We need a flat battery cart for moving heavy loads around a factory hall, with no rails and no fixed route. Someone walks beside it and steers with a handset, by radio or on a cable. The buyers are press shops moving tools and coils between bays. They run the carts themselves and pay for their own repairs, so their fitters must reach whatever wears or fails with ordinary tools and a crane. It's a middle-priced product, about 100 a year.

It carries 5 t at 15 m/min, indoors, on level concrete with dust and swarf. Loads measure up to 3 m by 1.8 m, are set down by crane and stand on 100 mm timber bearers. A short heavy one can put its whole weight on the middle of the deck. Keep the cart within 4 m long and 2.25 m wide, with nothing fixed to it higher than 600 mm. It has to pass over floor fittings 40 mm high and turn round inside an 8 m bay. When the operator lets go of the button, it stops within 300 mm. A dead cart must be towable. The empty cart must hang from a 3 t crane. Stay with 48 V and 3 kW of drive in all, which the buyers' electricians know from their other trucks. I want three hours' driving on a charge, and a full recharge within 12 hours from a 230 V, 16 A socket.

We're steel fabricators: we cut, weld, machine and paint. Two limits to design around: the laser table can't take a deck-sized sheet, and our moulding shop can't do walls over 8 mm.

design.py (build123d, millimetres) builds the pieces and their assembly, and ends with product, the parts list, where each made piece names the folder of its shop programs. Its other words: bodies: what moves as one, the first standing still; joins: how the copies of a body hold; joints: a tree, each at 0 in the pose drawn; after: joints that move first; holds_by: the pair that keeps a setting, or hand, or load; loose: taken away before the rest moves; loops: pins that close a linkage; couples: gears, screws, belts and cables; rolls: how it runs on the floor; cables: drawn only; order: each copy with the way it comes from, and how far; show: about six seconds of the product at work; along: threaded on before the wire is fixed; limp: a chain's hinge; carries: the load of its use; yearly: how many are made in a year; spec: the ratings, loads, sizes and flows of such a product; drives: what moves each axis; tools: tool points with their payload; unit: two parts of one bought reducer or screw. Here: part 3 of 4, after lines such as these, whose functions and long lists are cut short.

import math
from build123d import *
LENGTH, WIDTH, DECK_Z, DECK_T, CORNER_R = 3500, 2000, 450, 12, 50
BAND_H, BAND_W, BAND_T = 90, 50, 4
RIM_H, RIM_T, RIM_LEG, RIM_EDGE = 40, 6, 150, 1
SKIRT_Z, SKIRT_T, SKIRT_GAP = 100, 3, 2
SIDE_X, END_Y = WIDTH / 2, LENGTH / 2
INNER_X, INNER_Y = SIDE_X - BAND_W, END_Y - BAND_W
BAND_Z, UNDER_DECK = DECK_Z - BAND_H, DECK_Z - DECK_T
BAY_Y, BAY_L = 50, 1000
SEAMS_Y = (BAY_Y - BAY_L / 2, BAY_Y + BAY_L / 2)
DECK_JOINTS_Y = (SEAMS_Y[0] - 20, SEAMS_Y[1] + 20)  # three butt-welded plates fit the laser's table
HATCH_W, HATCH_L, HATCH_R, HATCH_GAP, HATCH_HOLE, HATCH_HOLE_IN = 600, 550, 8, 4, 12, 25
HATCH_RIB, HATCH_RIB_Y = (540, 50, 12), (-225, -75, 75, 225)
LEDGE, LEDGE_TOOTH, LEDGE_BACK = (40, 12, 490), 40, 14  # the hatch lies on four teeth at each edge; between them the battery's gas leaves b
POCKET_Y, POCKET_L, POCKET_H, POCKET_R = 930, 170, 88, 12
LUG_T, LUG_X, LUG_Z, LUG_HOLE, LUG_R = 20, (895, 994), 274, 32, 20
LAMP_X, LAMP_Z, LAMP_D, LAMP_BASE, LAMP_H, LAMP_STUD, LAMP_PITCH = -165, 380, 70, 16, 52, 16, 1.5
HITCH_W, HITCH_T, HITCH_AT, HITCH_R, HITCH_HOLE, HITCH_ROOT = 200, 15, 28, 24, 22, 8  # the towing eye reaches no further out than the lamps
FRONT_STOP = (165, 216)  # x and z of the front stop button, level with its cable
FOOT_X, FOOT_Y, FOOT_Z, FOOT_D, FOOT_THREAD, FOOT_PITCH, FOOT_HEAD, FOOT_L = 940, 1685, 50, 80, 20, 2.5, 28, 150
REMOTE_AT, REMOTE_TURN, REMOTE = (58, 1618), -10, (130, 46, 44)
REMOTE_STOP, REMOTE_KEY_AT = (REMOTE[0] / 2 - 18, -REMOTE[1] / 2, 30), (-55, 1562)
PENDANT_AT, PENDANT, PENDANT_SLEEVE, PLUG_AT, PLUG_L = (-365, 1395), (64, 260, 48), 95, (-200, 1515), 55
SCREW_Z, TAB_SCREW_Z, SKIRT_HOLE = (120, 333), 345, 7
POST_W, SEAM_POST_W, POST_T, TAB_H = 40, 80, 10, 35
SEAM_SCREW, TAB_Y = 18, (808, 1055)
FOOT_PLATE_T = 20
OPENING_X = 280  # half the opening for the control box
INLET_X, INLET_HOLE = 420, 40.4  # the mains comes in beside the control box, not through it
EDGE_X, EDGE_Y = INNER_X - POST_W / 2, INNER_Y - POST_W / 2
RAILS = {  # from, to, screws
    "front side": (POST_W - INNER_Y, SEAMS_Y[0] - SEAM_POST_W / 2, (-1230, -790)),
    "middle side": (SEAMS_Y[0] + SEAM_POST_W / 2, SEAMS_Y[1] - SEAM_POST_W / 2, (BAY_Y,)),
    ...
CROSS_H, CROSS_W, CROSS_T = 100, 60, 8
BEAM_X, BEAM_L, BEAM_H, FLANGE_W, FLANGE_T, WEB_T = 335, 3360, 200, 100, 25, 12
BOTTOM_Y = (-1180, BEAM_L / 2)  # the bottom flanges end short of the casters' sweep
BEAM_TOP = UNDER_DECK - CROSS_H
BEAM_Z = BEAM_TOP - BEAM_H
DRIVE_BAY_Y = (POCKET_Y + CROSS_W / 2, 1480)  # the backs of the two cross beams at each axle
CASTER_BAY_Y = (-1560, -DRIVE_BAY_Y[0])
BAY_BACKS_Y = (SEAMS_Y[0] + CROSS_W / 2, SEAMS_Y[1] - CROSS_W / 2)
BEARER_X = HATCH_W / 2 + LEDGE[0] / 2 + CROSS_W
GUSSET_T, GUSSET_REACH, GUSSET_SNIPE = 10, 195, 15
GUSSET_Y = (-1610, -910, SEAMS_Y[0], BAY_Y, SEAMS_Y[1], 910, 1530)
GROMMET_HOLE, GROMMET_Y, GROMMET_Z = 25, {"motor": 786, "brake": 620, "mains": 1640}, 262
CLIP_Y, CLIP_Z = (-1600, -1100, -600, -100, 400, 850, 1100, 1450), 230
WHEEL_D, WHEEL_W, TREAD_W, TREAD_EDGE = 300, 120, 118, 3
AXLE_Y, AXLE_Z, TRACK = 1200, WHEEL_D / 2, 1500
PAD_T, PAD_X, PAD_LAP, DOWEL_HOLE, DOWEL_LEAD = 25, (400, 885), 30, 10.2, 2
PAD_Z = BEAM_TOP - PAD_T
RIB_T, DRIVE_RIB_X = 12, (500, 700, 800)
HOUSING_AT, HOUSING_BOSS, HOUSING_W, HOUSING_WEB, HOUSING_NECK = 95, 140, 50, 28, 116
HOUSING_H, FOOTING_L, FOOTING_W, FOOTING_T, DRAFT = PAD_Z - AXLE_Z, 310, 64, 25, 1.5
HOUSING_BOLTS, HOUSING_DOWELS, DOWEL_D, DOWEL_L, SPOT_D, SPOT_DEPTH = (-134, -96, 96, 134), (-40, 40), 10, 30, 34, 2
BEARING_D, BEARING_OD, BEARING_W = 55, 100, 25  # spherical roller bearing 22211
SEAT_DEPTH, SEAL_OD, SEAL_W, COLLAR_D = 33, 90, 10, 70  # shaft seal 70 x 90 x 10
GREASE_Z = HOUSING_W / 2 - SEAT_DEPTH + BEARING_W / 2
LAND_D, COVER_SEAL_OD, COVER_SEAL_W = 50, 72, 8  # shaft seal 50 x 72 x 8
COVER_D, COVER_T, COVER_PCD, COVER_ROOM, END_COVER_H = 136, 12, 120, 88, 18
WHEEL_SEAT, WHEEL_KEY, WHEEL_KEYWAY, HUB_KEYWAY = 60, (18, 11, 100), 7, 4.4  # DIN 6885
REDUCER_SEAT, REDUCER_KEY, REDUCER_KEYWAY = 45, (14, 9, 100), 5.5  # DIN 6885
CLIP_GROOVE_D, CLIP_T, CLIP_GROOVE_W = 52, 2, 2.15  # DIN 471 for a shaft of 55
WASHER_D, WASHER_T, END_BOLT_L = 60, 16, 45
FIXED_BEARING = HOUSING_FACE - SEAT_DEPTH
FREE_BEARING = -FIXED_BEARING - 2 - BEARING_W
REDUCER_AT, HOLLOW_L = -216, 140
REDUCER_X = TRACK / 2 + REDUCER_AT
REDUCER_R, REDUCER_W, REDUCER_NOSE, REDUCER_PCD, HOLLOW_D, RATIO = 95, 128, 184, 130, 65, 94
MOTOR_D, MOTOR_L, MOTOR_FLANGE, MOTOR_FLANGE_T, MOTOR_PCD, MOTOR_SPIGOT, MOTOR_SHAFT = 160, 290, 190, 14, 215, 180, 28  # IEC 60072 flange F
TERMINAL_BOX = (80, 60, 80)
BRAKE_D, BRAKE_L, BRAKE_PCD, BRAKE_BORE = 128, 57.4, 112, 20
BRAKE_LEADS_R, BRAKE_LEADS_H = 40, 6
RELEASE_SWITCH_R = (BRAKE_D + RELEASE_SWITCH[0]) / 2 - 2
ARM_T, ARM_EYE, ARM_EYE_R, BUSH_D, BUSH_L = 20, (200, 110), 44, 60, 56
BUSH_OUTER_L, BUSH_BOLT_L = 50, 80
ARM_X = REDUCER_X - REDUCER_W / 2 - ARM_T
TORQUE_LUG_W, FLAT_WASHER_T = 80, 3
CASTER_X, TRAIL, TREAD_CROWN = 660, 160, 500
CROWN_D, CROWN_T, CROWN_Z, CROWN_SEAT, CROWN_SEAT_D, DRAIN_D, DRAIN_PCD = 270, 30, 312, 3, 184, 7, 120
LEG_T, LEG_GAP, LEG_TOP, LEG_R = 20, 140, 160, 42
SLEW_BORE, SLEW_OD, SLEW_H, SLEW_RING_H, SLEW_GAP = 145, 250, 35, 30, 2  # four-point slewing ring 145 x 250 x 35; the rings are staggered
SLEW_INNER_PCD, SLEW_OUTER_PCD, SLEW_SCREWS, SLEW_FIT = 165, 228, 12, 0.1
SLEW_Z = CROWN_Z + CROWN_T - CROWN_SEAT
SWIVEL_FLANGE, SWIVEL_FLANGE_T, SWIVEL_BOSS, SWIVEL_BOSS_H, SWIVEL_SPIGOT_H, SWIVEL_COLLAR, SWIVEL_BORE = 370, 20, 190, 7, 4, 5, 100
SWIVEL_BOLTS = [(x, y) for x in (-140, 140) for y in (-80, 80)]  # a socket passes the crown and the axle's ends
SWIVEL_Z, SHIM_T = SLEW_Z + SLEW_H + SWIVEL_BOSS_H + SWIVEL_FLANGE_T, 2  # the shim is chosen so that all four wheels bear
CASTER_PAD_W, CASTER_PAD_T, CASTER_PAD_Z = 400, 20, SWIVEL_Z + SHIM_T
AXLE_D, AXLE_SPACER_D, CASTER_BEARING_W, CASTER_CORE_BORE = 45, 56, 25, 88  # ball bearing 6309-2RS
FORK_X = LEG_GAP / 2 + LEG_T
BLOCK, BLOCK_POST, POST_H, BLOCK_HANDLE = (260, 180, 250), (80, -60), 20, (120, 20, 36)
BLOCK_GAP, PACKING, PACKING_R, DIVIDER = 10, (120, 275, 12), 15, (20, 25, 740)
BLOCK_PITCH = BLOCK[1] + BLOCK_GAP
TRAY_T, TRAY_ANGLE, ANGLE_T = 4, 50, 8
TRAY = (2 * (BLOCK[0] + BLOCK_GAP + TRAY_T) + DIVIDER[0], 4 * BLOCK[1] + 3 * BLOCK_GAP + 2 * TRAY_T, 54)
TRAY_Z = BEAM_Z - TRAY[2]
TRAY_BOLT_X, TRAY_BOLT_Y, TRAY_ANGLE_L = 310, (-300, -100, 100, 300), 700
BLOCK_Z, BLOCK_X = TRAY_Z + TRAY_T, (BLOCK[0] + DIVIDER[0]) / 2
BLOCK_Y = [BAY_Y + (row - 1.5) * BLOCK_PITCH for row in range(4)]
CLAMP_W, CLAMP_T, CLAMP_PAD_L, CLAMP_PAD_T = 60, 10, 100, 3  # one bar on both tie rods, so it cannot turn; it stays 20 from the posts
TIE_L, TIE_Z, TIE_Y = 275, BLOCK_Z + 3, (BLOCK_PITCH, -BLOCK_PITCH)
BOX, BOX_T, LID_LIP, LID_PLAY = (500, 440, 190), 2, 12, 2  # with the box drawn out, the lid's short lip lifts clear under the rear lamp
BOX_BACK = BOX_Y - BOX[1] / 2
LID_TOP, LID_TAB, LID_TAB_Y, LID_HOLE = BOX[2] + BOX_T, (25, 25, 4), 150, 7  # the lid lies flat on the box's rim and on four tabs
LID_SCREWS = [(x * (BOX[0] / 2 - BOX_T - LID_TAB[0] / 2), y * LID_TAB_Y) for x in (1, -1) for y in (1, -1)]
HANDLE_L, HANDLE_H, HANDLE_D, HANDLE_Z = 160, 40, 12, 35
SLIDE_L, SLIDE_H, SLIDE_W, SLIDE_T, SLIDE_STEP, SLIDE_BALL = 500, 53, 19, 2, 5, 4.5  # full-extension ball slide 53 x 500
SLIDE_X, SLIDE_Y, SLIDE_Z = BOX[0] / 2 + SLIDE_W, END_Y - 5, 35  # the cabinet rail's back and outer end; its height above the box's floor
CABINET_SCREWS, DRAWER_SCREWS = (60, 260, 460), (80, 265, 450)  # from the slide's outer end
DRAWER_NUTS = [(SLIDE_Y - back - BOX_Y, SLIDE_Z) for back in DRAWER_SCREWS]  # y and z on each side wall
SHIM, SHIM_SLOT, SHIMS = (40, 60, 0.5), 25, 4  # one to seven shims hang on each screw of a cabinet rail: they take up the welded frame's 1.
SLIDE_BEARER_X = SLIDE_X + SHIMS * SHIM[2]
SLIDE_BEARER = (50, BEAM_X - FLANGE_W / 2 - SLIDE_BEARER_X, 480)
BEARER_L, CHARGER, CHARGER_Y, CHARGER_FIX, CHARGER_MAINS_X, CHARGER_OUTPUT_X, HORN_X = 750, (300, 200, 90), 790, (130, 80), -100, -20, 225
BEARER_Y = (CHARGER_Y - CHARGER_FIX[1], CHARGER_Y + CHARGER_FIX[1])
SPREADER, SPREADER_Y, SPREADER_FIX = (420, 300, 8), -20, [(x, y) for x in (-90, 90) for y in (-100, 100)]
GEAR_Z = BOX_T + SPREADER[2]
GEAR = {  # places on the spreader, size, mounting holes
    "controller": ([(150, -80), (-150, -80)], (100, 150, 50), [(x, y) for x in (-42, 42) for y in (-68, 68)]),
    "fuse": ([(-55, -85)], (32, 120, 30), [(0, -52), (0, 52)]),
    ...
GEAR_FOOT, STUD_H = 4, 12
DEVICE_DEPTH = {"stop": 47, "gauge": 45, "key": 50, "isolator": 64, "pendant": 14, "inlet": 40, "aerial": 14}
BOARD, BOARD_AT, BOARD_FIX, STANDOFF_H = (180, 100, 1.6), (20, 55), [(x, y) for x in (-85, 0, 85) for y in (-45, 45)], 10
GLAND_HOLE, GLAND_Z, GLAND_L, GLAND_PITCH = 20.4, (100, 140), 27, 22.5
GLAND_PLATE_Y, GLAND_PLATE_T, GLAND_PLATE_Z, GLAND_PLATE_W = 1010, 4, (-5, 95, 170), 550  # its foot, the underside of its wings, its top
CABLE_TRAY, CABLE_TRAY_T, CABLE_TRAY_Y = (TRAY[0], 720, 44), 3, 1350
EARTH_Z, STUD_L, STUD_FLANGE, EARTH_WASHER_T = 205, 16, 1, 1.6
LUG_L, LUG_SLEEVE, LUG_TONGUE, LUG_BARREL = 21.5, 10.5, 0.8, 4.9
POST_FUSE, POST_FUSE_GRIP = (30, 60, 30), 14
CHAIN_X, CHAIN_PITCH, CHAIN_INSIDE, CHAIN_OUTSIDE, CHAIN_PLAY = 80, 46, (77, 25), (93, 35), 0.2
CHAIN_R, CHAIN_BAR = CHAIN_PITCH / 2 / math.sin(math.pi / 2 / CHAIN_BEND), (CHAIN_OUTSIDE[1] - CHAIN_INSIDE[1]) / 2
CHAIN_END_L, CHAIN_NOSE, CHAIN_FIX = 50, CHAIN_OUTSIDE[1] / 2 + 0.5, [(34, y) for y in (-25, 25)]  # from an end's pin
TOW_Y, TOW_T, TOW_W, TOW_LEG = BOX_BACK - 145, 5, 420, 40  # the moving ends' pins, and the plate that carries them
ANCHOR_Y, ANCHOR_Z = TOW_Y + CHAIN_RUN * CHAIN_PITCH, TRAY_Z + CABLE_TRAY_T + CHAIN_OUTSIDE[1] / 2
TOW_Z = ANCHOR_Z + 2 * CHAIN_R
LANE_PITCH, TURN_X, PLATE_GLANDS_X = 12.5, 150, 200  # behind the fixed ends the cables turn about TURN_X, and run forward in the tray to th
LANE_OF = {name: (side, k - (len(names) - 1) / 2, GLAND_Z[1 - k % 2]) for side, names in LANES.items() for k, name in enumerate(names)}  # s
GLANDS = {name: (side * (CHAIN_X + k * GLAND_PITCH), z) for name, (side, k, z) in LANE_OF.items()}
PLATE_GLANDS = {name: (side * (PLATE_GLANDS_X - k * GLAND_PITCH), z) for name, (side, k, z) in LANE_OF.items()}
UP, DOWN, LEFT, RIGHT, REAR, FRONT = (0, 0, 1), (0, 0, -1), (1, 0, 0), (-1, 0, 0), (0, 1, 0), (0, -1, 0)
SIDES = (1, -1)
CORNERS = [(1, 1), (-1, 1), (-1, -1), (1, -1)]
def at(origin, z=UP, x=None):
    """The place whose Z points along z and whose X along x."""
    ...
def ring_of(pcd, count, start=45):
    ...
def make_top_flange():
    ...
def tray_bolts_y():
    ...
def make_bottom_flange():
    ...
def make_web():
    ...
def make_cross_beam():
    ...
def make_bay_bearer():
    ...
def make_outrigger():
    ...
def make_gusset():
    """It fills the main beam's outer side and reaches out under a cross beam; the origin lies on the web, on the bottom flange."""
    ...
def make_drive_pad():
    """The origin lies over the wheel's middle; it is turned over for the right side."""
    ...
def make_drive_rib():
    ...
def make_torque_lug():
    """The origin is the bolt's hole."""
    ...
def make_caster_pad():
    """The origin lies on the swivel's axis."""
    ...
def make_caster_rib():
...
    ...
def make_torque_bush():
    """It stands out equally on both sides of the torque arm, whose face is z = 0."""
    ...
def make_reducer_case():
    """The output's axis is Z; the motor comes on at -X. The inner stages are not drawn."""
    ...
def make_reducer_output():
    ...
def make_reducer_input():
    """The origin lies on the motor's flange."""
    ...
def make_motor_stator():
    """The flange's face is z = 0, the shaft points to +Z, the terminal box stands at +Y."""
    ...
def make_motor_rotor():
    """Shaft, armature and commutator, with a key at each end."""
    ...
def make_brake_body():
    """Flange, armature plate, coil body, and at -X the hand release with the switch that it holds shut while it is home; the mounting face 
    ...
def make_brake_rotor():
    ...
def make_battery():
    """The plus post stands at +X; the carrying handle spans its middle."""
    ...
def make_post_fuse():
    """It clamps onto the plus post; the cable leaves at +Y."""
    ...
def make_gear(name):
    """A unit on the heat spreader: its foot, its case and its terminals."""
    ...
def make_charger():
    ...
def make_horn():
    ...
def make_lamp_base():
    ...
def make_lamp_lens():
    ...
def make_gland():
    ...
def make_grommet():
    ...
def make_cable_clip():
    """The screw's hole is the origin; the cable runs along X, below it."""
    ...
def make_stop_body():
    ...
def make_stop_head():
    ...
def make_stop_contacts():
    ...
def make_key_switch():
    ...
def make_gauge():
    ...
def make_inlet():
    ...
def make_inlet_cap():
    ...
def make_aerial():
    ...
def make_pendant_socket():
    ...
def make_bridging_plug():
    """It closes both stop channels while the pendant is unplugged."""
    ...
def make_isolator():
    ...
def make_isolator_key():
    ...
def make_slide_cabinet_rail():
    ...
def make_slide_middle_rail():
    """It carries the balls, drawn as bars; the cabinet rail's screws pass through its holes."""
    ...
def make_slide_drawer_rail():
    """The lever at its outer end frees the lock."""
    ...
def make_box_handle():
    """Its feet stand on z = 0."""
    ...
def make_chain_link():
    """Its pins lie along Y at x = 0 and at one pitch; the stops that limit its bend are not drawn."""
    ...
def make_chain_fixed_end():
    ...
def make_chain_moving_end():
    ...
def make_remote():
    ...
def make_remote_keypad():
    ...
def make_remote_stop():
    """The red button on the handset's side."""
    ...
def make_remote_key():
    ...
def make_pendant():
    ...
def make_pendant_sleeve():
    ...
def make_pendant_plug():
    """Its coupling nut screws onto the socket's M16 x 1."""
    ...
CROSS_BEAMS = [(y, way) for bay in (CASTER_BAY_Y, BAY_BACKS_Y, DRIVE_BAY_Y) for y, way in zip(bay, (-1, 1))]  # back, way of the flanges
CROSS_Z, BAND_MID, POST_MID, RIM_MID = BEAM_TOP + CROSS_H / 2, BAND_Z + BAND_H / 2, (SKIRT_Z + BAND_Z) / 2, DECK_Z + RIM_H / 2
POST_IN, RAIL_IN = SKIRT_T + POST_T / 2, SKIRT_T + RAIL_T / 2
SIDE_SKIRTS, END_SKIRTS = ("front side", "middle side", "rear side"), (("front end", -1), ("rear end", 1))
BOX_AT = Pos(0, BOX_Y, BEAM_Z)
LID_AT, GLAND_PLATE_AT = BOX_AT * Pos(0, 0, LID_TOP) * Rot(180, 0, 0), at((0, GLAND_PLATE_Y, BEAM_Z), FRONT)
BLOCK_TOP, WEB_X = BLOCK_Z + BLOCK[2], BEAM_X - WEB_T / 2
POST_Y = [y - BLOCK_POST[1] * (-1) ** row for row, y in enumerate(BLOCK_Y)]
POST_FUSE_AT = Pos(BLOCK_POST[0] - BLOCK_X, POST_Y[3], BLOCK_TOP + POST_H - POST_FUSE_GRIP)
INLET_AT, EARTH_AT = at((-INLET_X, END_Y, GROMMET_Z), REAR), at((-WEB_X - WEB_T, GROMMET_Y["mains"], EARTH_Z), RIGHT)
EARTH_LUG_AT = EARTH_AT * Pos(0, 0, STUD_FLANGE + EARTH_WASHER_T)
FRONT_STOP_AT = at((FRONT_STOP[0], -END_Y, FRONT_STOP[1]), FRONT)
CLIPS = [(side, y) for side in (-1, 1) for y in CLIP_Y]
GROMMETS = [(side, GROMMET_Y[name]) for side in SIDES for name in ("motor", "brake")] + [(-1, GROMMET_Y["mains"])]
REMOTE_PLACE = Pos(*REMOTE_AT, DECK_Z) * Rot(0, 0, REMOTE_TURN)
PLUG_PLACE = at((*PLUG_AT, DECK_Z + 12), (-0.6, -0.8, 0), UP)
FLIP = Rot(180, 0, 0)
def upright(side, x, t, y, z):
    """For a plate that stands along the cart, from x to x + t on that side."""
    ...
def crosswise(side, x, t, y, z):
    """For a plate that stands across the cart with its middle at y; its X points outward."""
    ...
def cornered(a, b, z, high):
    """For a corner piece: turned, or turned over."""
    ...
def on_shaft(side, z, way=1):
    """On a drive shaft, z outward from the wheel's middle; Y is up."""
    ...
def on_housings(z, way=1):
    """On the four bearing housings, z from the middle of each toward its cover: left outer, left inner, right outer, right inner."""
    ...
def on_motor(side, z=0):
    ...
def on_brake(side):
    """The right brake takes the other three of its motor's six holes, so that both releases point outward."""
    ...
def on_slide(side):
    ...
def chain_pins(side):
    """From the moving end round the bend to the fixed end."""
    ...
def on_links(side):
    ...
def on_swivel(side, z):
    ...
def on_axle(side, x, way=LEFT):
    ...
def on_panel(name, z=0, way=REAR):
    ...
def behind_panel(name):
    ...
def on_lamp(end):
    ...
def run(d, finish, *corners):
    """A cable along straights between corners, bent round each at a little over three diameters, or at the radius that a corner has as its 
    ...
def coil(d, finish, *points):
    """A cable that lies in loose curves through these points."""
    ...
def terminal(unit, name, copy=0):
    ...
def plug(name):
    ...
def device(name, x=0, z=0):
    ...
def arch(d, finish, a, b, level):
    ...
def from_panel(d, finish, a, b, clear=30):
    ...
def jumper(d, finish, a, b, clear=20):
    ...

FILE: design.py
def forward(start, name, u=0, v=0):
    """The corners from a terminal in the control box through its gland, its lane of a chain and the cable tray, and the x and z at which the cable passes the gland plate; u and v place it there beside others."""
    side, k, high = LANE_OF[name]
    gland, lane, x, z = GLANDS[name][0] - u, side * (CHAIN_X + k * LANE_PITCH) - u, PLATE_GLANDS[name][0] + u, BEAM_Z + high
    back, turn, floor = 2 * side * TURN_X - lane, ANCHOR_Y + CHAIN_END_L + TURN_X - abs(lane) + 5, TRAY_Z + CABLE_TRAY_T + 6
    r, bend = CHAIN_R - 2 - v, TOW_Y - CHAIN_R + 2 + v
    in_box = [start, (*start[:2], z - v), (gland, BOX_BACK + 45, z - v), (gland, BOX_BACK - GLAND_L - 16, z - v)]
    in_chain = [(lane, TOW_Y + CHAIN_END_L + 16, TOW_Z - v), (lane, bend, TOW_Z - v, r), (lane, bend, ANCHOR_Z + v, r), (lane, turn, ANCHOR_Z + v)]
    return in_box + in_chain + [(back, turn, floor + v), (back, GLAND_PLATE_Y + 90 + v, floor + v), (x, GLAND_PLATE_Y + 50 + v, z + v)], x, z + v


def power_cables():
    red, black, grey = "red rubber", "black rubber", "grey plastic"
    post_z, inner, outer, ahead, over = BLOCK_TOP + POST_H - 6, BLOCK_X - BLOCK_POST[0], BLOCK_X + BLOCK_POST[0], GLAND_PLATE_Y - 65, BEAM_TOP - 30
    cables = [run(10, black, (side * x, POST_Y[row] + 9, post_z), (side * x, POST_Y[row + 1] - 9, post_z)) for side in SIDES for row, x in enumerate((outer, inner, outer))]
    cables.append(run(10, black, *[(x, POST_Y[0] - y, post_z) for x, y in ((-inner, 9), (-inner, 47), (inner, 47), (inner, 9))]))
    plus, minus = tuple((POST_FUSE_AT * Pos(0, POST_FUSE[1] - POST_FUSE[0] / 2, POST_FUSE[2] / 2)).position), (inner, POST_Y[3] + 9, post_z)
    for finish, start, gland, end in ((red, terminal("fuse", "in"), "plus", plus), (black, terminal("bus bar", "battery"), "minus", minus)):
        way, x, z = forward(start, gland)
        cables.append(run(10, finish, *way, (x, ahead, z), (x, ahead - 70, over), (end[0], CHARGER_Y - 150, over), (end[0], BAY_BACKS_Y[1] - 10, over), (end[0], BAY_BACKS_Y[1] - 90, end[2]), end))
    cables += [from_panel(10, red, device("isolator", -14, 4), terminal("fuse", "out"), 50), from_panel(10, red, device("isolator", 14, 4), terminal("contactor", "in"), 50)]
    for k, (side, name) in enumerate(zip(SIDES, ("left", "right"))):
        cables += [arch(8, red, terminal("contactor", "out"), terminal("controller", "B+", k), 115 + 10 * k), arch(8, black, terminal("bus bar", name), terminal("controller", "B-", k), 108 + 46 * k),
                   arch(5, grey, plug(f"{name} controller"), terminal("controller", "signals", k), 165 + 6 * k)]
        y, motor = GROMMET_Y["motor"], side * (REDUCER_X - TERMINAL_BOX[0] / 2 - 10)
        for core, beside in ((1, y + side * 4.5), (2, y - side * 4.5)):
            way, x, z = forward(terminal("controller", f"M{core}", k), f"{name} motor {core}")
            cables.append(run(8, (red, black)[core - 1], *way, (x, ahead, z), (x, ahead - 60, GROMMET_Z), (x, beside, GROMMET_Z), (motor, beside, GROMMET_Z)))
        way, x, z = forward(plug(f"{name} thermal"), f"{name} brake", side * 3.6)
        cables.append(run(4, grey, *way, (x, y, z), (side * 290, y, GROMMET_Z + 6), (motor, y, GROMMET_Z + 6)))
        switch = (on_brake(side) * Pos(-RELEASE_SWITCH_R, 0, BRAKE_L)).position
        cables.append(run(4, grey, tuple(switch), (switch.X, switch.Y - 20, switch.Z), (switch.X, switch.Y - 20, GROMMET_Z), (switch.X, y, GROMMET_Z), (2 * side * REDUCER_X - motor, y, GROMMET_Z)))
        way, x, z = forward(plug(f"{name} brake"), f"{name} brake", -side * 2.2)
        y, leads = GROMMET_Y["brake"], (on_brake(side) * Pos(-BRAKE_LEADS_R, 0, BRAKE_L + BRAKE_LEADS_H)).position
        cables.append(run(7, grey, *way, (x, y, z), (side * 290, y, GROMMET_Z), (leads.X, y, GROMMET_Z), (leads.X, y, leads.Z), tuple(leads)))
    web, low, turn, stud = WEB_X - 5.2, CLIP_Z - 14, BEAM_L / 2 - 40, INNER_Y - 12
    way, x, z = forward(plug("front lamp"), "front lamp")
    cables.append(run(7, grey, *way, (x, ahead, z), (-web, ahead - 50, low), (-web, -turn, low), (LAMP_X, -turn, low), (LAMP_X, -turn, LAMP_Z), (LAMP_X, -stud, LAMP_Z)))
    way, x, z = forward(plug("rear lamp"), "rear lamp")
    cables.append(run(7, grey, *way, (x, ahead, z), (web, ahead, low), (web, turn - 90, low), (SLIDE_X, turn - 30, low + 20), (SLIDE_X, turn - 30, LAMP_Z), (-LAMP_X, turn - 30, LAMP_Z), (-LAMP_X, stud, LAMP_Z)))
    way, x, z = forward(plug("horn"), "horn", 3.5)
    cables.append(run(5, grey, *way, (x, ahead, z), (HORN_X, ahead - 65, BEAM_Z + 25), (HORN_X, BEARER_Y[0] + 28, BEAM_Z + 25)))
    way, x, z = forward(plug("front stop"), "horn", -2.5)
    cables.append(run(7, grey, *way, (x, ahead, z), (web, ahead - 50, low), (web, -turn, low), (FRONT_STOP[0], -turn, FRONT_STOP[1]), (FRONT_STOP[0], DEVICE_DEPTH["stop"] - END_Y, FRONT_STOP[1])))
    face, high = CHARGER_Y + CHARGER[1] / 2 + 10, BEAM_Z + CHARGER[2] / 2
    cables.append(arch(5, red, terminal("fuse", "out"), terminal("fuse block", "charger in"), 76))
    for d, finish, start, u, v in ((5, red, terminal("fuse block", "charger out"), -2.8, 1.8), (5, black, terminal("bus bar", "control"), 2.8, 1.8), (4, grey, plug("charger"), 0, -3.4)):
        way, x, z = forward(start, "charger output", u, v)
        cables.append(run(d, finish, *way, (x, ahead + u, z), (CHARGER_OUTPUT_X + u, ahead + u, high + v), (CHARGER_OUTPUT_X + u, face, high + v)))
    inlet, y, lug = END_Y - DEVICE_DEPTH["inlet"], GROMMET_Y["mains"], (EARTH_LUG_AT * Pos(LUG_L, 0, LUG_BARREL / 2 + 0.2)).position
    return cables + [
        run(7, black, (-INLET_X, inlet, GROMMET_Z), (-INLET_X, y, GROMMET_Z), (30 - web, y, GROMMET_Z), (30 - web, y - 50, GROMMET_Z), (-web, y - 130, low), (-web, ahead + 15, low), (CHARGER_MAINS_X, ahead - 5, high), (CHARGER_MAINS_X, face, high)),
        run(3, "#7ab829 plastic", tuple(lug), (lug.X, lug.Y + 20, lug.Z), (8 - INLET_X, lug.Y + 20, GROMMET_Z - 8), (8 - INLET_X, inlet, GROMMET_Z - 8))]


def control_cables():
    red, blue, grey = "red plastic", "blue plastic", "grey plastic"
    receiver = terminal("receiver", "signals")
    supply = [
        arch(3, red, terminal("contactor", "in"), terminal("fuse block", "control in"), 82), from_panel(3, red, device("key", -4, 4), terminal("fuse block", "control out")),
        from_panel(3, red, device("key", -4, -4), terminal("converter", "in")), arch(3, blue, terminal("bus bar", "control"), terminal("converter", "in"), 86),
        jumper(3, red, device("key", -6, 0), device("gauge", 10)), from_panel(3, blue, device("gauge", -10, -10), terminal("bus bar", "control")),
        arch(5, grey, terminal("converter", "out"), plug("supply"), 80)]
    commands = [
        from_panel(4, grey, device("key", 2, -5), plug("key"), 25), from_panel(5, grey, device("pendant", -2, -3), plug("pendant")),
        arch(5, grey, receiver, plug("receiver"), 120), from_panel(3, "black rubber", device("aerial"), terminal("receiver", "aerial"))]
    stops = [
        from_panel(3, red, device("stop", 5, 14), plug("stops")), jumper(3, red, device("stop", 5, -14), device("pendant", -4, 2), 30), arch(3, red, receiver, plug("stops"), 132),
        arch(3, red, plug("contactor"), terminal("contactor", "coil+"), 78), from_panel(3, blue, device("stop", -5, 14), terminal("contactor", "coil-"), 45),
        jumper(3, blue, device("stop", -5, -14), device("pendant", 0, 4), 38), arch(3, blue, receiver, plug("contactor"), 90),
        from_panel(4, grey, device("pendant", 3, -1), receiver), from_panel(4, grey, device("key", 4, 3), receiver, 45),
        arch(3, red, plug("stops"), terminal("contactor", "aux in"), 178), arch(3, red, terminal("contactor", "aux out"), plug("stops"), 182)]
    return supply + commands + stops


def handset_cables():
    tip, lead = (PENDANT_AT[0], PENDANT_AT[1] - PENDANT[1] / 2 - PENDANT_SLEEVE, DECK_Z + PENDANT[2] / 2), PLUG_PLACE * Pos(0, 0, PLUG_L)
    pendant = coil(9, "white plastic", tip, (tip[0], tip[1] - 12, tip[2]), (-400, 1125, 490), (-432, 1170, 525), (-412, 1235, 558), (-320, 1330, 515), (-250, 1395, 475), (-195, 1360, 460), (-195, 1250, 457),
                   (-250, 1152, 456), (-330, 1120, 462), (-392, 1150, 505), (-402, 1215, 553), (-355, 1260, 530), (-295, 1295, 478), (-235, 1315, 466), (-212, 1375, 478), (-275, 1385, 498),
                   (-345, 1345, 522), (-385, 1385, 526), (-335, 1425, 528), (-272, 1428, 492), tuple((lead * Pos(0, 0, 15)).position), tuple(lead.position))
    return [pendant, coil(3, "black rubber", tuple((REMOTE_PLACE * Pos(-REMOTE[0] / 2, 0, 20)).position), (-25, 1630, 472), (-45, 1608, 466), (REMOTE_KEY_AT[0], REMOTE_KEY_AT[1] + 9, DECK_Z + 6))]


if __name__ == "__main__":
    end_bolt, m16x50, washer_16, seal_cover, end_cover = make_bolt(16, END_BOLT_L), make_bolt(16, 50), make_washer(17, 30), make_seal_cover(), make_end_cover()
    m6x12, m10_nut, m22_nut = make_button_screw(6, 12), make_insert_nut(10, 15, 11.4), make_nut(22, 27, 6)
    end_washer, m5x10 = make_end_washer(), make_button_screw(5, 10)
    bearing_places = [on_shaft(s, z) for s in SIDES for z in (FIXED_BEARING, FREE_BEARING)]
    caster_bearing_places = [on_axle(s, x) for s in SIDES for x in (WHEEL_W / 2 - CASTER_BEARING_W, -WHEEL_W / 2)]
    footing_bolts = [p * at((x, HOUSING_H - FOOTING_T + SPOT_DEPTH, 0), FRONT) for p in on_housings(0) for x in HOUSING_BOLTS]

    caster_bolts = [on_swivel(s, SWIVEL_Z - SWIVEL_FLANGE_T) * Pos(x, y) * FLIP for s in SIDES for x, y in SWIVEL_BOLTS]
    eye_bolts = [at((s * (ARM_X + (ARM_T + BUSH_L) / 2), AXLE_Y + ARM_EYE[0], AXLE_Z + ARM_EYE[1]), (s, 0, 0)) for s in SIDES]
    ring_screws = [on_swivel(s, z) * Pos(x, y) for s in SIDES for pcd, z in ((SLEW_OUTER_PCD, SLEW_Z + SLEW_RING_H), (SLEW_INNER_PCD, SWIVEL_Z + SWIVEL_COLLAR)) for x, y in slew_holes(pcd)]
    tie_places = [Pos(0, BAY_Y + y) for y in TIE_Y]
    drawer_places = [BOX_AT * at((s * BOX[0] / 2, y, z), (s, 0, 0)) for s in SIDES for y, z in DRAWER_NUTS]
    glands = [(BOX_AT * at((x, -BOX[1] / 2, z), FRONT), BOX_T) for x, z in GLANDS.values()] + [(GLAND_PLATE_AT * Pos(x, z, GLAND_PLATE_T), GLAND_PLATE_T) for x, z in PLATE_GLANDS.values()]
    clip_places = [at((s * WEB_X, y, CLIP_Z), (-s, 0, 0), (0, -s, 0)) for s, y in CLIPS]
    gear_places = {name: [BOX_AT * Pos(x, y, GEAR_Z) for x, y in places] for name, (places, _, _) in GEAR.items()}
    side_screws = [at((s * SIDE_X, y, z), (s, 0, 0)) for s in SIDES for name in SIDE_SKIRTS for y, z in skirt_screws(name)]
    end_screws = [at((a * x, b * END_Y, z), (0, b, 0)) for name, b in END_SKIRTS for a in SIDES for x, z in skirt_screws(name)]
    side_bands, end_bands = [at((s * (SIDE_X - BAND_W / 2), 0, BAND_MID), REAR, UP) for s in SIDES], [at((0, s * (END_Y - BAND_W / 2), BAND_MID), (-s, 0, 0), UP) for s in SIDES]

    def copies(piece, places):
        return [place * piece for place in places]

    def side_rails(name):
        return [at((s * (SIDE_X - RAIL_IN), sum(RAILS[name][:2]) / 2, SCREW_Z[0]), REAR, (0, 0, s)) for s in SIDES]

    def end_rails(name, b):
        return [at((a * sum(RAILS[name][:2]) / 2, b * (END_Y - RAIL_IN), SCREW_Z[0]), (a, 0, 0), (0, 0, -a * b)) for a in SIDES]

    side_skirts = [upright(s, SIDE_X - SKIRT_T, SKIRT_T, 0, 0) for s in SIDES]
    end_skirts = {b: [crosswise(a, 0, SKIRT_T, b * (END_Y - SKIRT_T / 2), 0) for a in SIDES] for b in SIDES}

    assembly = Compound(children=[
        *copies(make_bottom_flange(), [at((s * BEAM_X, sum(BOTTOM_Y) / 2, BEAM_Z + FLANGE_T / 2), REAR, (-s, 0, 0)) for s in SIDES]),  # Bottom flange
        *copies(make_web(), [at((s * BEAM_X, 0, BEAM_Z + BEAM_H / 2), REAR, UP) for s in SIDES]),  # Web
        *copies(make_top_flange(), [at((s * BEAM_X, 0, BEAM_TOP - FLANGE_T / 2), REAR) for s in SIDES]),  # Top flange
        *copies(make_cross_beam(), [at((0, y, CROSS_Z), (-way, 0, 0), UP) for y, way in CROSS_BEAMS]),  # Cross beam
        *copies(make_bay_bearer(), [at((s * BEARER_X, BAY_Y, CROSS_Z), (0, -s, 0), UP) for s in SIDES]),  # Bay bearer
        *copies(make_outrigger(), [at((s * (BEARER_X + INNER_X) / 2, BAY_Y - CROSS_W / 2, CROSS_Z), RIGHT, UP) for s in SIDES]),  # Outrigger
        *copies(make_gusset(), [crosswise(s, BEAM_X + WEB_T / 2, GUSSET_T, y, BEAM_Z + FLANGE_T) for s in SIDES for y in GUSSET_Y]),  # Gusset
        *copies(make_drive_pad(), [at((s * TRACK / 2, AXLE_Y, PAD_Z + PAD_T * (s < 0)), (0, 0, s), (s, 0, 0)) for s in SIDES]),  # Drive pad
        *copies(make_drive_rib(), [at((s * x, sum(DRIVE_BAY_Y) / 2, CROSS_Z), REAR) for s in SIDES for x in DRIVE_RIB_X]),  # Drive rib
        *copies(make_torque_lug(), [upright(s, ARM_X - (BUSH_L - ARM_T) / 2 - FLAT_WASHER_T - LUG_T, LUG_T, AXLE_Y + ARM_EYE[0], AXLE_Z + ARM_EYE[1]) for s in SIDES]),  # Torque lug
        *copies(make_caster_pad(), [on_swivel(s, CASTER_PAD_Z) for s in SIDES]),  # Caster pad
        *copies(make_caster_rib(), [at((s * CASTER_X + u * (CASTER_PAD_W + RIB_T) / 2, sum(CASTER_BAY_Y) / 2, CROSS_Z), REAR) for s in SIDES for u in SIDES]),  # Caster rib
        *copies(make_lifting_lug(), [crosswise(a, LUG_X[0], LUG_T, b * POCKET_Y, LUG_Z) for a, b in CORNERS]),  # Lifting lug
        at((0, -END_Y, DECK_Z - BAND_T - HITCH_T), UP, RIGHT) * make_towing_eye(),  # Towing eye-1
        *copies(make_side_band(), side_bands),  # Side band
        *copies(make_end_band(), end_bands),  # End band
        *copies(make_band_cap(), [band * Pos(0, 0, z) for bands, half in ((side_bands, INNER_Y), (end_bands, INNER_X)) for band in bands for z in (half - BAND_T, -half)]),  # Band cap
        *copies(make_corner_post(), [cornered(a, b, SKIRT_Z, DECK_Z - SKIRT_Z) for a, b in CORNERS]),  # Corner post
        *copies(make_corner_cap(), [cornered(a, b, UNDER_DECK, DECK_T) for a, b in CORNERS]),  # Corner cap
        *copies(make_foot_plate(), [cornered(a, b, SKIRT_Z, FOOT_PLATE_T) for a, b in CORNERS]),  # Foot plate
        Pos(0, (DECK_JOINTS_Y[0] - INNER_Y) / 2, UNDER_DECK) * make_front_deck(),  # Front deck-1
        Pos(0, BAY_Y, UNDER_DECK) * make_middle_deck(),  # Middle deck-1
        Pos(0, (DECK_JOINTS_Y[1] + INNER_Y) / 2, UNDER_DECK) * make_rear_deck(),  # Rear deck-1
        *copies(make_hatch_ledge(), [at((a * HATCH_W / 2, BAY_Y + b * HATCH_L / 2, UNDER_DECK - LEDGE[1]), UP, (b, -a, 0)) for a, b in ((1, 0), (-1, 0), (0, 1), (0, -1))]),  # Hatch ledge
        Pos(0, BAY_Y, UNDER_DECK) * make_hatch(),  # Hatch-1
        *copies(make_hatch_rib(), [at((0, BAY_Y + y + HATCH_RIB[2] / 2, UNDER_DECK), FRONT) for y in HATCH_RIB_Y]),  # Hatch rib
        Pos(0, BAY_Y, DECK_Z) * Rot(0, 0, 30) * make_eye_screw(),  # Hatch eye-1
        Pos(0, BAY_Y, UNDER_DECK) * FLIP * m10_nut,  # Eye nut-1
        *copies(make_side_rim(), [at((s * (SIDE_X - RIM_T / 2), 0, RIM_MID), REAR) for s in SIDES]),  # Side rim
        *copies(make_end_rim(), [at((0, s * INNER_Y, RIM_MID), UP, (s, 0, 0)) for s in SIDES]),  # End rim
        *copies(make_edge_post(), [at((a * (SIDE_X - POST_IN), b * EDGE_Y, POST_MID), UP, REAR) for a, b in CORNERS] + [Pos(a * EDGE_X, b * (END_Y - POST_IN), POST_MID) for a, b in CORNERS] + [Pos(s * (OPENING_X + POST_W / 2), END_Y - POST_IN, POST_MID) for s in SIDES]),  # Edge post
        *copies(make_seam_post(), [at((s * (SIDE_X - POST_IN), y, POST_MID), UP, REAR) for s in SIDES for y in SEAMS_Y] + [Pos(0, POST_IN - END_Y, POST_MID)]),  # Seam post
        *copies(make_pocket_tab(), [at((a * (SIDE_X - POST_IN), b * y, BAND_Z - TAB_H / 2), UP, REAR) for a, b in CORNERS for y in TAB_Y]),  # Pocket tab
        *copies(make_front_side_rail(), side_rails("front side")),  # Front side rail
        *copies(make_middle_side_rail(), side_rails("middle side")),  # Middle side rail
        *copies(make_rear_side_rail(), side_rails("rear side")),  # Rear side rail
        *copies(make_front_end_rail(), end_rails("front end", -1)),  # Front end rail
        *copies(make_rear_end_rail(), end_rails("rear end", 1)),  # Rear end rail
        *copies(make_gear_bearer(), [at((0, y + TRAY_ANGLE / 2, BEAM_Z), LEFT, FRONT) for y in BEARER_Y]),  # Gear bearer
        *copies(make_slide_bearer(), [at((s * (SLIDE_BEARER_X + SLIDE_BEARER[1] / 2), SLIDE_Y - SLIDE_L / 2, BEAM_Z + SLIDE_Z), REAR, UP) for s in SIDES]),  # Slide bearer
        *copies(make_front_side_skirt(), side_skirts),  # Front side skirt
        *copies(make_middle_side_skirt(), side_skirts),  # Middle side skirt
        *copies(make_rear_side_skirt(), side_skirts),  # Rear side skirt
        end_skirts[-1][0] * make_front_stop_skirt(),  # Front stop skirt-1
        end_skirts[-1][1] * make_front_end_skirt(),  # Front end skirt-1
        end_skirts[1][0] * make_rear_end_skirt(),  # Rear end skirt-1
        end_skirts[1][1] * make_inlet_skirt(),  # Inlet skirt-1
        *copies(m6x12, side_screws + end_screws),  # Skirt screw
        *copies(make_foot(), [Pos(a * FOOT_X, b * FOOT_Y, FOOT_Z) for a, b in CORNERS]),  # Foot
        *copies(make_nut(FOOT_THREAD), [Pos(a * FOOT_X, b * FOOT_Y, SKIRT_Z) * FLIP for a, b in CORNERS]),  # Foot nut
        *copies(make_drive_shaft(), [on_shaft(s, 0) for s in SIDES]),  # Drive shaft
        *copies(make_drive_wheel_core(), [on_shaft(s, 0) for s in SIDES]),  # Drive wheel core
        *copies(make_tread_base(), [on_shaft(s, 0) for s in SIDES] + [on_axle(s, 0) for s in SIDES]),  # Tread base
        *copies(make_drive_tread(), [on_shaft(s, 0) for s in SIDES]),  # Drive tread
        *copies(make_key(WHEEL_KEY), [on_shaft(s, 0) * at((WHEEL_SEAT / 2 - WHEEL_KEYWAY, 0, 0), LEFT, UP) for s in SIDES]),  # Wheel key
        *copies(make_key(REDUCER_KEY), [on_shaft(s, REDUCER_AT) * at((REDUCER_SEAT / 2 - REDUCER_KEYWAY, 0, 0), LEFT, UP) for s in SIDES]),  # Reducer key
        *copies(make_wheel_spacer(), [on_shaft(s, WHEEL_W / 2) for s in SIDES]),  # Wheel spacer
        *copies(make_bearing_housing(), on_housings(0)),  # Bearing housing
        *copies(make_roller_outer_ring(), bearing_places),  # Roller bearing outer ring
        *copies(make_roller_inner_ring(), bearing_places),  # Roller bearing inner ring
        *copies(make_shaft_seal(COLLAR_D, SEAL_OD, SEAL_W), on_housings(SEAL_W - HOUSING_W / 2, -1)),  # Housing seal
        *copies(make_shaft_seal(LAND_D, COVER_SEAL_OD, COVER_SEAL_W), on_housings(HOUSING_W / 2 + COVER_T - COVER_SEAL_W)[1::2]),  # Cover seal
        *copies(end_cover, on_housings(HOUSING_W / 2)[::2]),  # End cover
        *copies(seal_cover, on_housings(HOUSING_W / 2)[1::2]),  # Seal cover
        *copies(make_cap_screw(8, 25), [p * Pos(x, y) for p in on_housings(HOUSING_W / 2 + COVER_T) for x, y in ring_of(COVER_PCD, 4)]),  # Cover screw
        *copies(make_grease_nipple_nipple(), [p * at((HOUSING_BOSS / 2 + 0.7, 0, 0), LEFT) for p in on_housings(GREASE_Z)] + [on_swivel(s, SLEW_Z + SLEW_H / 2) * at((0, SLEW_OD / 2, 0), REAR) for s in SIDES]),  # Grease nipple
        *copies(make_dowel(), [p * at((x, HOUSING_H - 18, 0), REAR) for p in on_housings(0) for x in HOUSING_DOWELS]),  # Housing dowel
        *copies(washer_16, footing_bolts + eye_bolts + [p * Pos(0, 0, -BUSH_L - FLAT_WASHER_T) for p in eye_bolts]),  # Washer M16
        *copies(m16x50, [p * Pos(0, 0, FLAT_WASHER_T) for p in footing_bolts]),  # Housing bolt
        *copies(make_circlip(), [on_shaft(s, FREE_BEARING - CLIP_T) for s in SIDES]),  # Circlip
        *copies(make_lock_nut(), [on_shaft(s, FIXED_BEARING + BEARING_W) for s in SIDES]),  # Lock nut
        *copies(end_washer, [on_shaft(s, REDUCER_AT - HOLLOW_L / 2, -1) for s in SIDES] + [on_axle(s, -FORK_X, RIGHT) for s in SIDES]),  # End washer
        *copies(end_bolt, [on_shaft(s, REDUCER_AT - HOLLOW_L / 2 - WASHER_T, -1) for s in SIDES] + [on_axle(s, -FORK_X - WASHER_T, RIGHT) for s in SIDES]),  # End bolt
        *copies(make_reducer_case(), [upright(s, REDUCER_X, 0, AXLE_Y, AXLE_Z) for s in SIDES]),  # Reducer case
        *copies(make_reducer_output(), [on_shaft(s, REDUCER_AT) for s in SIDES]),  # Reducer output
        *copies(make_reducer_input(), [on_motor(s) for s in SIDES]),  # Reducer input
        *copies(make_motor_stator(), [on_motor(s) for s in SIDES]),  # Motor stator
        *copies(make_motor_rotor(), [on_motor(s) for s in SIDES]),  # Motor rotor
        *copies(make_cap_screw(12, 30), [on_motor(s, -MOTOR_FLANGE_T) * Pos(x, y) * FLIP for s in SIDES for x, y in ring_of(MOTOR_PCD, 4)]),  # Motor screw
        *copies(make_brake_body(), [on_brake(s) for s in SIDES]),  # Brake body
        *copies(make_brake_rotor(), [on_motor(s, -MOTOR_L) * FLIP for s in SIDES]),  # Brake rotor
        *copies(make_cap_screw(6, 70), [on_brake(s) * Pos(x, y, BRAKE_L) for s in SIDES for x, y in ring_of(BRAKE_PCD, 3, 90)]),  # Brake screw
        *copies(make_torque_arm(), [upright(s, ARM_X, ARM_T, AXLE_Y, AXLE_Z) for s in SIDES]),  # Torque arm
        *copies(make_torque_bush(), [upright(s, ARM_X, ARM_T, AXLE_Y + ARM_EYE[0], AXLE_Z + ARM_EYE[1]) for s in SIDES]),  # Torque bush
        *copies(make_bolt(12, 35), [at((s * ARM_X, AXLE_Y + y, AXLE_Z + z), (-s, 0, 0)) for s in SIDES for y, z in ring_of(REDUCER_PCD, 4)]),  # Arm bolt
        *copies(make_bolt(16, BUSH_BOLT_L), [p * Pos(0, 0, FLAT_WASHER_T) for p in eye_bolts]),  # Bush bolt
        *copies(make_swivel_housing(), [on_swivel(s, SWIVEL_Z) for s in SIDES]),  # Swivel housing
        *copies(make_caster_shim(), [on_swivel(s, SWIVEL_Z) for s in SIDES]),  # Caster shim
        *copies(make_washer(21, 37), caster_bolts),  # Washer M20
        *copies(make_bolt(20, 45), [p * Pos(0, 0, FLAT_WASHER_T) for p in caster_bolts]),  # Caster bolt
        *copies(make_fork_crown(), [on_swivel(s, CROWN_Z) for s in SIDES]),  # Fork crown
        *copies(make_fork_leg(), [on_axle(s, -FORK_X) for s in SIDES]),  # Fork leg
        *copies(make_guide_leg(), [on_axle(s, LEG_GAP / 2) for s in SIDES]),  # Guide leg
        *copies(make_slewing_outer_ring(), [on_swivel(s, SLEW_Z) for s in SIDES]),  # Slewing outer ring
        *copies(make_slewing_inner_ring(), [on_swivel(s, SLEW_Z) for s in SIDES]),  # Slewing inner ring
        *copies(make_slewing_seal(), [p for s in SIDES for p in (on_swivel(s, SLEW_Z + SLEW_H - SLEW_RING_H), on_swivel(s, SLEW_Z + SLEW_RING_H) * FLIP)]),  # Slewing seal
        *copies(make_cap_screw(10, 45), ring_screws),  # Ring screw
        *copies(make_caster_wheel_core(), [on_axle(s, 0) for s in SIDES]),  # Caster wheel core
        *copies(make_caster_tread(), [on_axle(s, 0) for s in SIDES]),  # Caster tread
        *copies(make_ball_outer_ring(), caster_bearing_places),  # Ball bearing outer ring
        *copies(make_ball_inner_ring(), caster_bearing_places),  # Ball bearing inner ring
        *copies(make_bearing_spacer(), [on_axle(s, CASTER_BEARING_W - WHEEL_W / 2) for s in SIDES]),  # Bearing spacer
        *copies(make_axle_spacer(), [on_axle(s, -LEG_GAP / 2) for s in SIDES]),  # Axle spacer
        *copies(make_caster_axle(), [on_axle(s, WHEEL_W / 2, RIGHT) for s in SIDES]),  # Caster axle
        Pos(0, BAY_Y, TRAY_Z) * make_battery_tray(),  # Battery tray-1
        at((0, BAY_Y, BLOCK_Z + DIVIDER[1] / 2), REAR) * make_tray_divider(),  # Tray divider-1
        Pos(0, CABLE_TRAY_Y, TRAY_Z) * make_cable_tray(),  # Cable tray-1
        *copies(make_tray_angle(), [at((s * TRAY[0] / 2, y, BEAM_Z), (0, s, 0), (s, 0, 0)) for y in (BAY_Y, CABLE_TRAY_Y) for s in SIDES]),  # Tray angle
        *copies(make_bolt(12, 25), [at((s * TRAY_BOLT_X, y, BEAM_Z - ANGLE_T), DOWN) for y in tray_bolts_y() for s in SIDES]),  # Tray bolt
        *copies(make_battery(), [Pos(s * BLOCK_X, y, BLOCK_Z) * Rot(0, 0, 180 * (row + 1)) for s in SIDES for row, y in enumerate(BLOCK_Y)]),  # Battery
        *copies(make_packing_strip(), [at((s * BLOCK_X, BAY_Y + gap * BLOCK_PITCH + PACKING[2] / 2, BLOCK_Z), FRONT) for s in SIDES for gap in (-1, 0, 1)] + [upright(a, TRAY[0] / 2 - TRAY_T - PACKING[2], PACKING[2], BAY_Y + b * BLOCK_PITCH, BLOCK_Z) for a, b in CORNERS]),  # Packing strip
        *copies(make_clamp_pad(), [p * Pos(0, 0, BLOCK_TOP) for p in tie_places]),  # Clamp pad
        Pos(0, BAY_Y, BLOCK_TOP + CLAMP_PAD_T) * make_battery_clamp(),  # Battery clamp-1
        *copies(make_tie_rod(), [p * Pos(0, 0, TIE_Z + TIE_L) for p in tie_places]),  # Tie rod
        *copies(m10_nut, [p * Pos(0, 0, BLOCK_TOP + CLAMP_PAD_T + CLAMP_T) for p in tie_places]),  # Tie nut
        POST_FUSE_AT * make_post_fuse(),  # Post fuse-1
        GLAND_PLATE_AT * make_gland_plate(),  # Gland plate-1
        EARTH_AT * make_earth_stud(),  # Earth stud-1
        EARTH_AT * Pos(0, 0, STUD_FLANGE) * make_washer(6.4, 12, EARTH_WASHER_T),  # Earth washer-1
        EARTH_LUG_AT * make_earth_lug(),  # Earth lug-1
        EARTH_LUG_AT * Pos(0, 0, LUG_TONGUE) * make_insert_nut(6, 9.4, 7),  # Earth nut-1
        Pos(0, CHARGER_Y, BEAM_Z) * make_charger(),  # Charger-1
        Pos(HORN_X, BEARER_Y[0], BEAM_Z) * make_horn(),  # Horn-1
        *copies(make_cap_screw(6, 16), [at((x, y, BEAM_Z - ANGLE_T), DOWN) for x, y in [(s * CHARGER_FIX[0], y) for s in SIDES for y in BEARER_Y] + [(HORN_X, BEARER_Y[0])]]),  # Bearer screw
        *copies(make_slide_cabinet_rail(), [on_slide(s) for s in SIDES]),  # Slide cabinet rail
        *copies(make_slide_middle_rail(), [on_slide(s) for s in SIDES]),  # Slide middle rail
        *copies(make_slide_drawer_rail(), [on_slide(s) for s in SIDES]),  # Slide drawer rail
        *copies(make_button_screw(5, 16), [on_slide(s) * Pos(-back, 0, SLIDE_T) for s in SIDES for back in CABINET_SCREWS]),  # Slide screw
        *copies(make_slide_shim(), [upright(s, SLIDE_X + k * SHIM[2], SHIM[2], SLIDE_Y - back, BEAM_Z + SLIDE_Z) for k in range(SHIMS) for s in SIDES for back in CABINET_SCREWS]),  # Slide shim
        *copies(m5x10, [p * Pos(0, 0, SLIDE_T) for p in drawer_places]),  # Drawer screw
        BOX_AT * make_control_box(),  # Control box-1
        LID_AT * make_box_lid(),  # Box lid-1
        *copies(make_lid_tab(), [BOX_AT * Pos(x, y, BOX[2] - LID_TAB[2]) for x, y in LID_SCREWS]),  # Lid tab
        Pos(0, BOX_BACK, TOW_Z - CHAIN_OUTSIDE[1] / 2 - TOW_T) * make_tow_plate(),  # Tow plate-1
        *copies(make_chain_moving_end(), [at(chain_pins(s)[0], UP, REAR) for s in SIDES]),  # Chain moving end
        *copies(make_chain_link(), [place for s in SIDES for place in on_links(s)]),  # Chain link
        *copies(make_chain_fixed_end(), [at(chain_pins(s)[-1], UP, REAR) for s in SIDES]),  # Chain fixed end
        *copies(m5x10, [at((x, y, TOW_Z - CHAIN_OUTSIDE[1] / 2 - TOW_T), DOWN) for x, y in chain_screws(TOW_Y)]),  # Tow screw
        *copies(make_button_screw(5, 8), [at((x, y, TRAY_Z), DOWN) for x, y in chain_screws(ANCHOR_Y)]),  # Chain screw
        *copies(make_clinch_nut(5), [p * Pos(0, 0, -BOX_T) * FLIP for p in drawer_places]),  # Drawer nut
        *copies(m5x10, [BOX_AT * Pos(x, y, LID_TOP) for x, y in LID_SCREWS]),  # Lid screw
        BOX_AT * at((0, BOX[1] / 2, HANDLE_Z), REAR) * make_box_handle(),  # Box handle-1
        *copies(m6x12, [BOX_AT * at((s * HANDLE_L / 2, BOX[1] / 2 - BOX_T, HANDLE_Z), FRONT) for s in SIDES]),  # Handle screw
        BOX_AT * Pos(0, 0, BOX_T) * make_heat_spreader(),  # Heat spreader-1
        *copies(make_button_screw(4, 8), [BOX_AT * Pos(x, y) * FLIP for x, y in SPREADER_FIX]),  # Spreader screw
        *copies(make_gear("controller"), gear_places["controller"]),  # Motor controller
        *copies(make_gear("fuse"), gear_places["fuse"]),  # Fuse

        *copies(make_gear("contactor"), gear_places["contactor"]),  # Contactor
        *copies(make_gear("bus bar"), gear_places["bus bar"]),  # Bus bar
        *copies(make_gear("fuse block"), gear_places["fuse block"]),  # Fuse block
        *copies(make_gear("converter"), gear_places["converter"]),  # Converter
        *copies(make_gear("receiver"), gear_places["receiver"]),  # Receiver
        *copies(make_cap_screw(4, 10), [BOX_AT * Pos(x, y, GEAR_Z + GEAR_FOOT) for x, y in gear_screws()]),  # Gear screw
        *copies(make_standoff(), [BOX_AT * Pos(x, y, GEAR_Z) for x, y in board_screws()]),  # Standoff
        BOX_AT * Pos(*BOARD_AT, GEAR_Z + STANDOFF_H) * make_logic_board(),  # Logic board-1
        *copies(make_cap_screw(3, 6), [BOX_AT * Pos(x, y, GEAR_Z + STANDOFF_H + BOARD[2]) for x, y in board_screws()]),  # Board screw
        *copies(make_stop_body(), [on_panel("stop"), FRONT_STOP_AT]),  # Stop button body
        *copies(make_stop_head(), [on_panel("stop"), FRONT_STOP_AT]),  # Stop button head
        *copies(make_stop_contacts(), [on_panel("stop"), FRONT_STOP_AT]),  # Stop button contacts
        on_panel("key") * make_key_switch(),  # Key switch-1
        on_panel("isolator") * make_isolator(),  # Isolator-1
        on_panel("isolator") * make_isolator_key(),  # Isolator key-1
        *copies(m22_nut, [behind_panel("stop"), behind_panel("key"), on_panel("isolator"), FRONT_STOP_AT * Pos(0, 0, -SKIRT_T) * FLIP]),  # Panel nut M22
        on_panel("gauge") * make_gauge(),  # Battery gauge-1
        behind_panel("gauge") * make_nut(52, 60, 8),  # Gauge nut-1
        INLET_AT * make_inlet(),  # Charging inlet-1
        INLET_AT * make_inlet_cap(),  # Inlet cap-1
        INLET_AT * Pos(0, 0, -SKIRT_T) * FLIP * make_nut(40, 46, 7),  # Inlet nut-1
        on_panel("pendant") * make_pendant_socket(),  # Pendant socket-1
        on_panel("pendant") * make_nut(16, 19, 2),  # Socket nut-1
        on_panel("pendant") * make_bridging_plug(),  # Bridging plug-1
        on_panel("aerial") * make_aerial(),  # Aerial-1
        *copies(make_gland(), [p for p, _ in glands]),  # Cable gland
        *copies(make_nut(20, 26, 5), [p * Pos(0, 0, -t) * FLIP for p, t in glands]),  # Gland nut
        *copies(make_grommet(), [upright(s, WEB_X, WEB_T, y, GROMMET_Z) for s, y in GROMMETS]),  # Grommet
        *copies(make_cable_clip(), clip_places),  # Cable clip
        *copies(m6x12, [p * Pos(0, 0, 1.6) for p in clip_places]),  # Clip screw
        *copies(make_lamp_base(), [on_lamp(s) for s in SIDES]),  # Lamp base
        *copies(make_lamp_lens(), [on_lamp(s) for s in SIDES]),  # Lamp lens
        behind_panel("aerial") * make_nut(16, 22, 5),  # Panel nut M16-1
        REMOTE_PLACE * make_remote(),  # Remote-1
        REMOTE_PLACE * make_remote_keypad(),  # Remote keypad-1
        REMOTE_PLACE * at(REMOTE_STOP, FRONT) * make_remote_stop(),  # Remote stop button-1
        Pos(*REMOTE_KEY_AT, DECK_Z) * make_remote_key(),  # Remote key-1
        Pos(*PENDANT_AT, DECK_Z) * make_pendant(),  # Pendant-1
        at((PENDANT_AT[0], PENDANT_AT[1] - PENDANT[1] / 2, DECK_Z + PENDANT[2] / 2), FRONT) * make_pendant_sleeve(),  # Pendant sleeve-1
        PLUG_PLACE * make_pendant_plug(),  # Pendant plug-1
    ])


def made(material, finish, *names):
    return {name: {"folder": name.lower().replace(" ", "_"), "material": material, "finish": finish} for name in names}


def bought(name, material, finish, grams, *threads, **more):
    return {"bought": name, "material": material, "finish": finish, "grams": grams, **({"threads": list(threads)} if threads else {}), **more}


def male(d, pitch, z0, z1):
    return {"male": True, "d": d, "pitch": pitch, "from": [0, 0, z0], "to": [0, 0, z1]}


def female(d, pitch, start, end):
    return {"male": False, "d": d, "pitch": pitch, "from": list(start), "to": list(end)}


def panel_nut(d, pitch, high, material, finish, grams):
    return bought(f"panel nut M{d}x{pitch}", material, finish, grams, female(d, pitch, (0, 0, 0), (0, 0, high)))


def n(name, *numbers):
    return [f"{name}-{k}" for k in numbers]


def every(name, count, first=1):
    return n(name, *range(first, first + count))


def share(name, count, k):
    """The copies of the left (k = 1) or the right side (k = 2), where each has `count`."""
    return every(name, count, (k - 1) * count + 1)


def put(what, way=None, travel=None):
    return {"put": [what] if isinstance(what, str) else what, **({"from": list(way), "travel": travel} if way else {})}


def moulded(*coats):
    return [{"put": [coat], "in_place": "poured"} for coat in coats]


def group(name, *steps):
    return {"group": name, "steps": list(steps)}


def joined(how, a, *others):
    return [[a, b, how] for b in others]


def frame_welds():
    """MAG fillet welds; the deck plates are butt welded and ground flush, and stitched to the beams from below."""
    decks, welds = ("Front deck-1", "Middle deck-1", "Rear deck-1"), []  # their joints are bevelled by hand but drawn square, and no bead is drawn
    weld = lambda a, *others: welds.extend(joined("weld", a, *others))
    for k in (1, 2):
        weld(f"Web-{k}", f"Bottom flange-{k}", f"Top flange-{k}", *share("Gusset", 7, k))
        weld(f"Top flange-{k}", *every("Cross beam", 6), f"Bay bearer-{k}")
        weld(f"Bottom flange-{k}", *every("Gear bearer", 2), f"Slide bearer-{k}")
        for gusset, beam in zip(share("Gusset", 7, k), [*n("Cross beam", 1, 2, 3), f"Outrigger-{k}", *n("Cross beam", 4, 5, 6)]):
            weld(gusset, beam)
        weld(f"Bay bearer-{k}", *n("Cross beam", 3, 4), f"Outrigger-{k}", f"Hatch ledge-{k}", decks[1])
        weld(f"Drive pad-{k}", *n("Cross beam", 5, 6), f"Torque lug-{k}", *share("Drive rib", 3, k))
        weld(f"Caster pad-{k}", *n("Cross beam", 1, 2), *share("Caster rib", 2, k))
        for rib in share("Drive rib", 3, k):
            weld(rib, *n("Cross beam", 5, 6))
        for rib in share("Caster rib", 2, k):
            weld(rib, *n("Cross beam", 1, 2))
        weld(f"Side band-{k}", *every("Cross beam", 6), f"Outrigger-{k}", *decks, f"Side rim-{k}", *share("Seam post", 2, k))
        weld(f"End band-{k}", decks[2 if k == 1 else 0], f"End rim-{k}")
        weld(f"End rim-{k}", *every("Side rim", 2))
        weld(f"Middle side rail-{k}", *share("Seam post", 2, k))
        weld(f"Front side rail-{k}", f"Seam post-{2 * k - 1}", f"Edge post-{5 - k}")
        weld(f"Rear side rail-{k}", f"Seam post-{2 * k}", f"Edge post-{k}")
        weld(f"Front end rail-{k}", "Seam post-5", f"Edge post-{9 - k}")
        weld(f"Rear end rail-{k}", f"Edge post-{8 + k}", f"Edge post-{4 + k}")
        weld(f"Edge post-{8 + k}", "End band-1")
        weld(f"Tray angle-{k}", "Battery tray-1")
        weld(f"Tray angle-{k + 2}", "Cable tray-1")
        weld(f"Fork crown-{k}", f"Fork leg-{k}", f"Guide leg-{k}")
        weld(f"Web-{k}", "Gland plate-1")
        weld(f"Side band-{k}", *share("Band cap", 2, k))
        weld(f"End band-{k}", *share("Band cap", 2, k + 2))
    for k, (a, b) in enumerate(CORNERS, 1):
        side, end = f"Side band-{1 if a > 0 else 2}", f"End band-{1 if b > 0 else 2}"
        weld(f"Lifting lug-{k}", side, f"Cross beam-{5 if b > 0 else 2}")
        weld(f"Corner post-{k}", side, end, f"Corner cap-{k}", f"Foot plate-{k}")
        weld(f"Foot plate-{k}", f"Edge post-{k}", f"Edge post-{k + 4}")
        weld(side, f"Edge post-{k}", *share("Pocket tab", 2, k))
        weld(end, f"Edge post-{k + 4}")
    weld("Seam post-5", "End band-2")
    weld("Towing eye-1", "End band-2")
    weld("Tray divider-1", "Battery tray-1")
    weld("Hatch-1", *every("Hatch rib", len(HATCH_RIB_Y)))
    weld("Control box-1", *every("Lid tab", 4), "Tow plate-1")
    weld("Earth stud-1", "Web-2")
    weld(decks[0], *n("Cross beam", 1, 2, 3), decks[1])
    weld(decks[1], *n("Cross beam", 3, 4), *every("Hatch ledge", 4))
    weld(decks[2], *n("Cross beam", 4, 5, 6), decks[1])
    return welds


def fits():
    joins = []  # screws without a locking nut go in with threadlocker, and the bearing covers on liquid gasket; neither is listed
    for k in (1, 2):
        for wheel, base in (("Drive", f"Tread base-{k}"), ("Caster", f"Tread base-{k + 2}")):
            joins += joined("overmould", base, f"{wheel} wheel core-{k}") + joined("overmould", f"{wheel} tread-{k}", base)
        joins += joined("press", f"Drive shaft-{k}", f"Drive wheel core-{k}", *share("Roller bearing inner ring", 2, k)) + joined("snap", f"Circlip-{k}", f"Drive shaft-{k}")
        joins += joined("press", f"Cover seal-{k}", f"Seal cover-{k}") + joined("press", f"Torque bush-{k}", f"Torque arm-{k}")
        joins += joined("press", f"Slewing outer ring-{k}", *share("Slewing seal", 2, k)) + joined("press", f"Caster wheel core-{k}", *share("Ball bearing outer ring", 2, k))
        joins += joined("snap", f"Web-{k}", *share("Grommet", 2, k)) + joined("glue", f"Clamp pad-{k}", "Battery clamp-1")
    for k in (1, 2, 3, 4):
        joins += joined("press", f"Bearing housing-{k}", f"Housing seal-{k}", *share("Housing dowel", 2, k))
    joins += joined("press", "Control box-1", *every("Drawer nut", 6))
    joins += [[strip, "Battery tray-1", "rests"] for strip in every("Packing strip", 10)]
    # These units come assembled: lens and keypad are sealed in, the remote's stop button is screwed in and the isolator's key has a bayonet
    joins += [[f"Lamp lens-{k}", f"Lamp base-{k}", "glue"] for k in (1, 2)] + [["Remote keypad-1", "Remote-1", "glue"], ["Remote stop button-1", "Remote-1", "press"], ["Isolator key-1", "Isolator-1", "press"]]
    joins += [["Inlet cap-1", "Charging inlet-1", "press"], ["Web-2", "Grommet-5", "snap"], ["Post fuse-1", "Battery-8", "clamp"]]
    return joins + [[handset, "Rear deck-1", "rests"] for handset in ("Remote-1", "Remote key-1", "Pendant-1", "Pendant plug-1")]
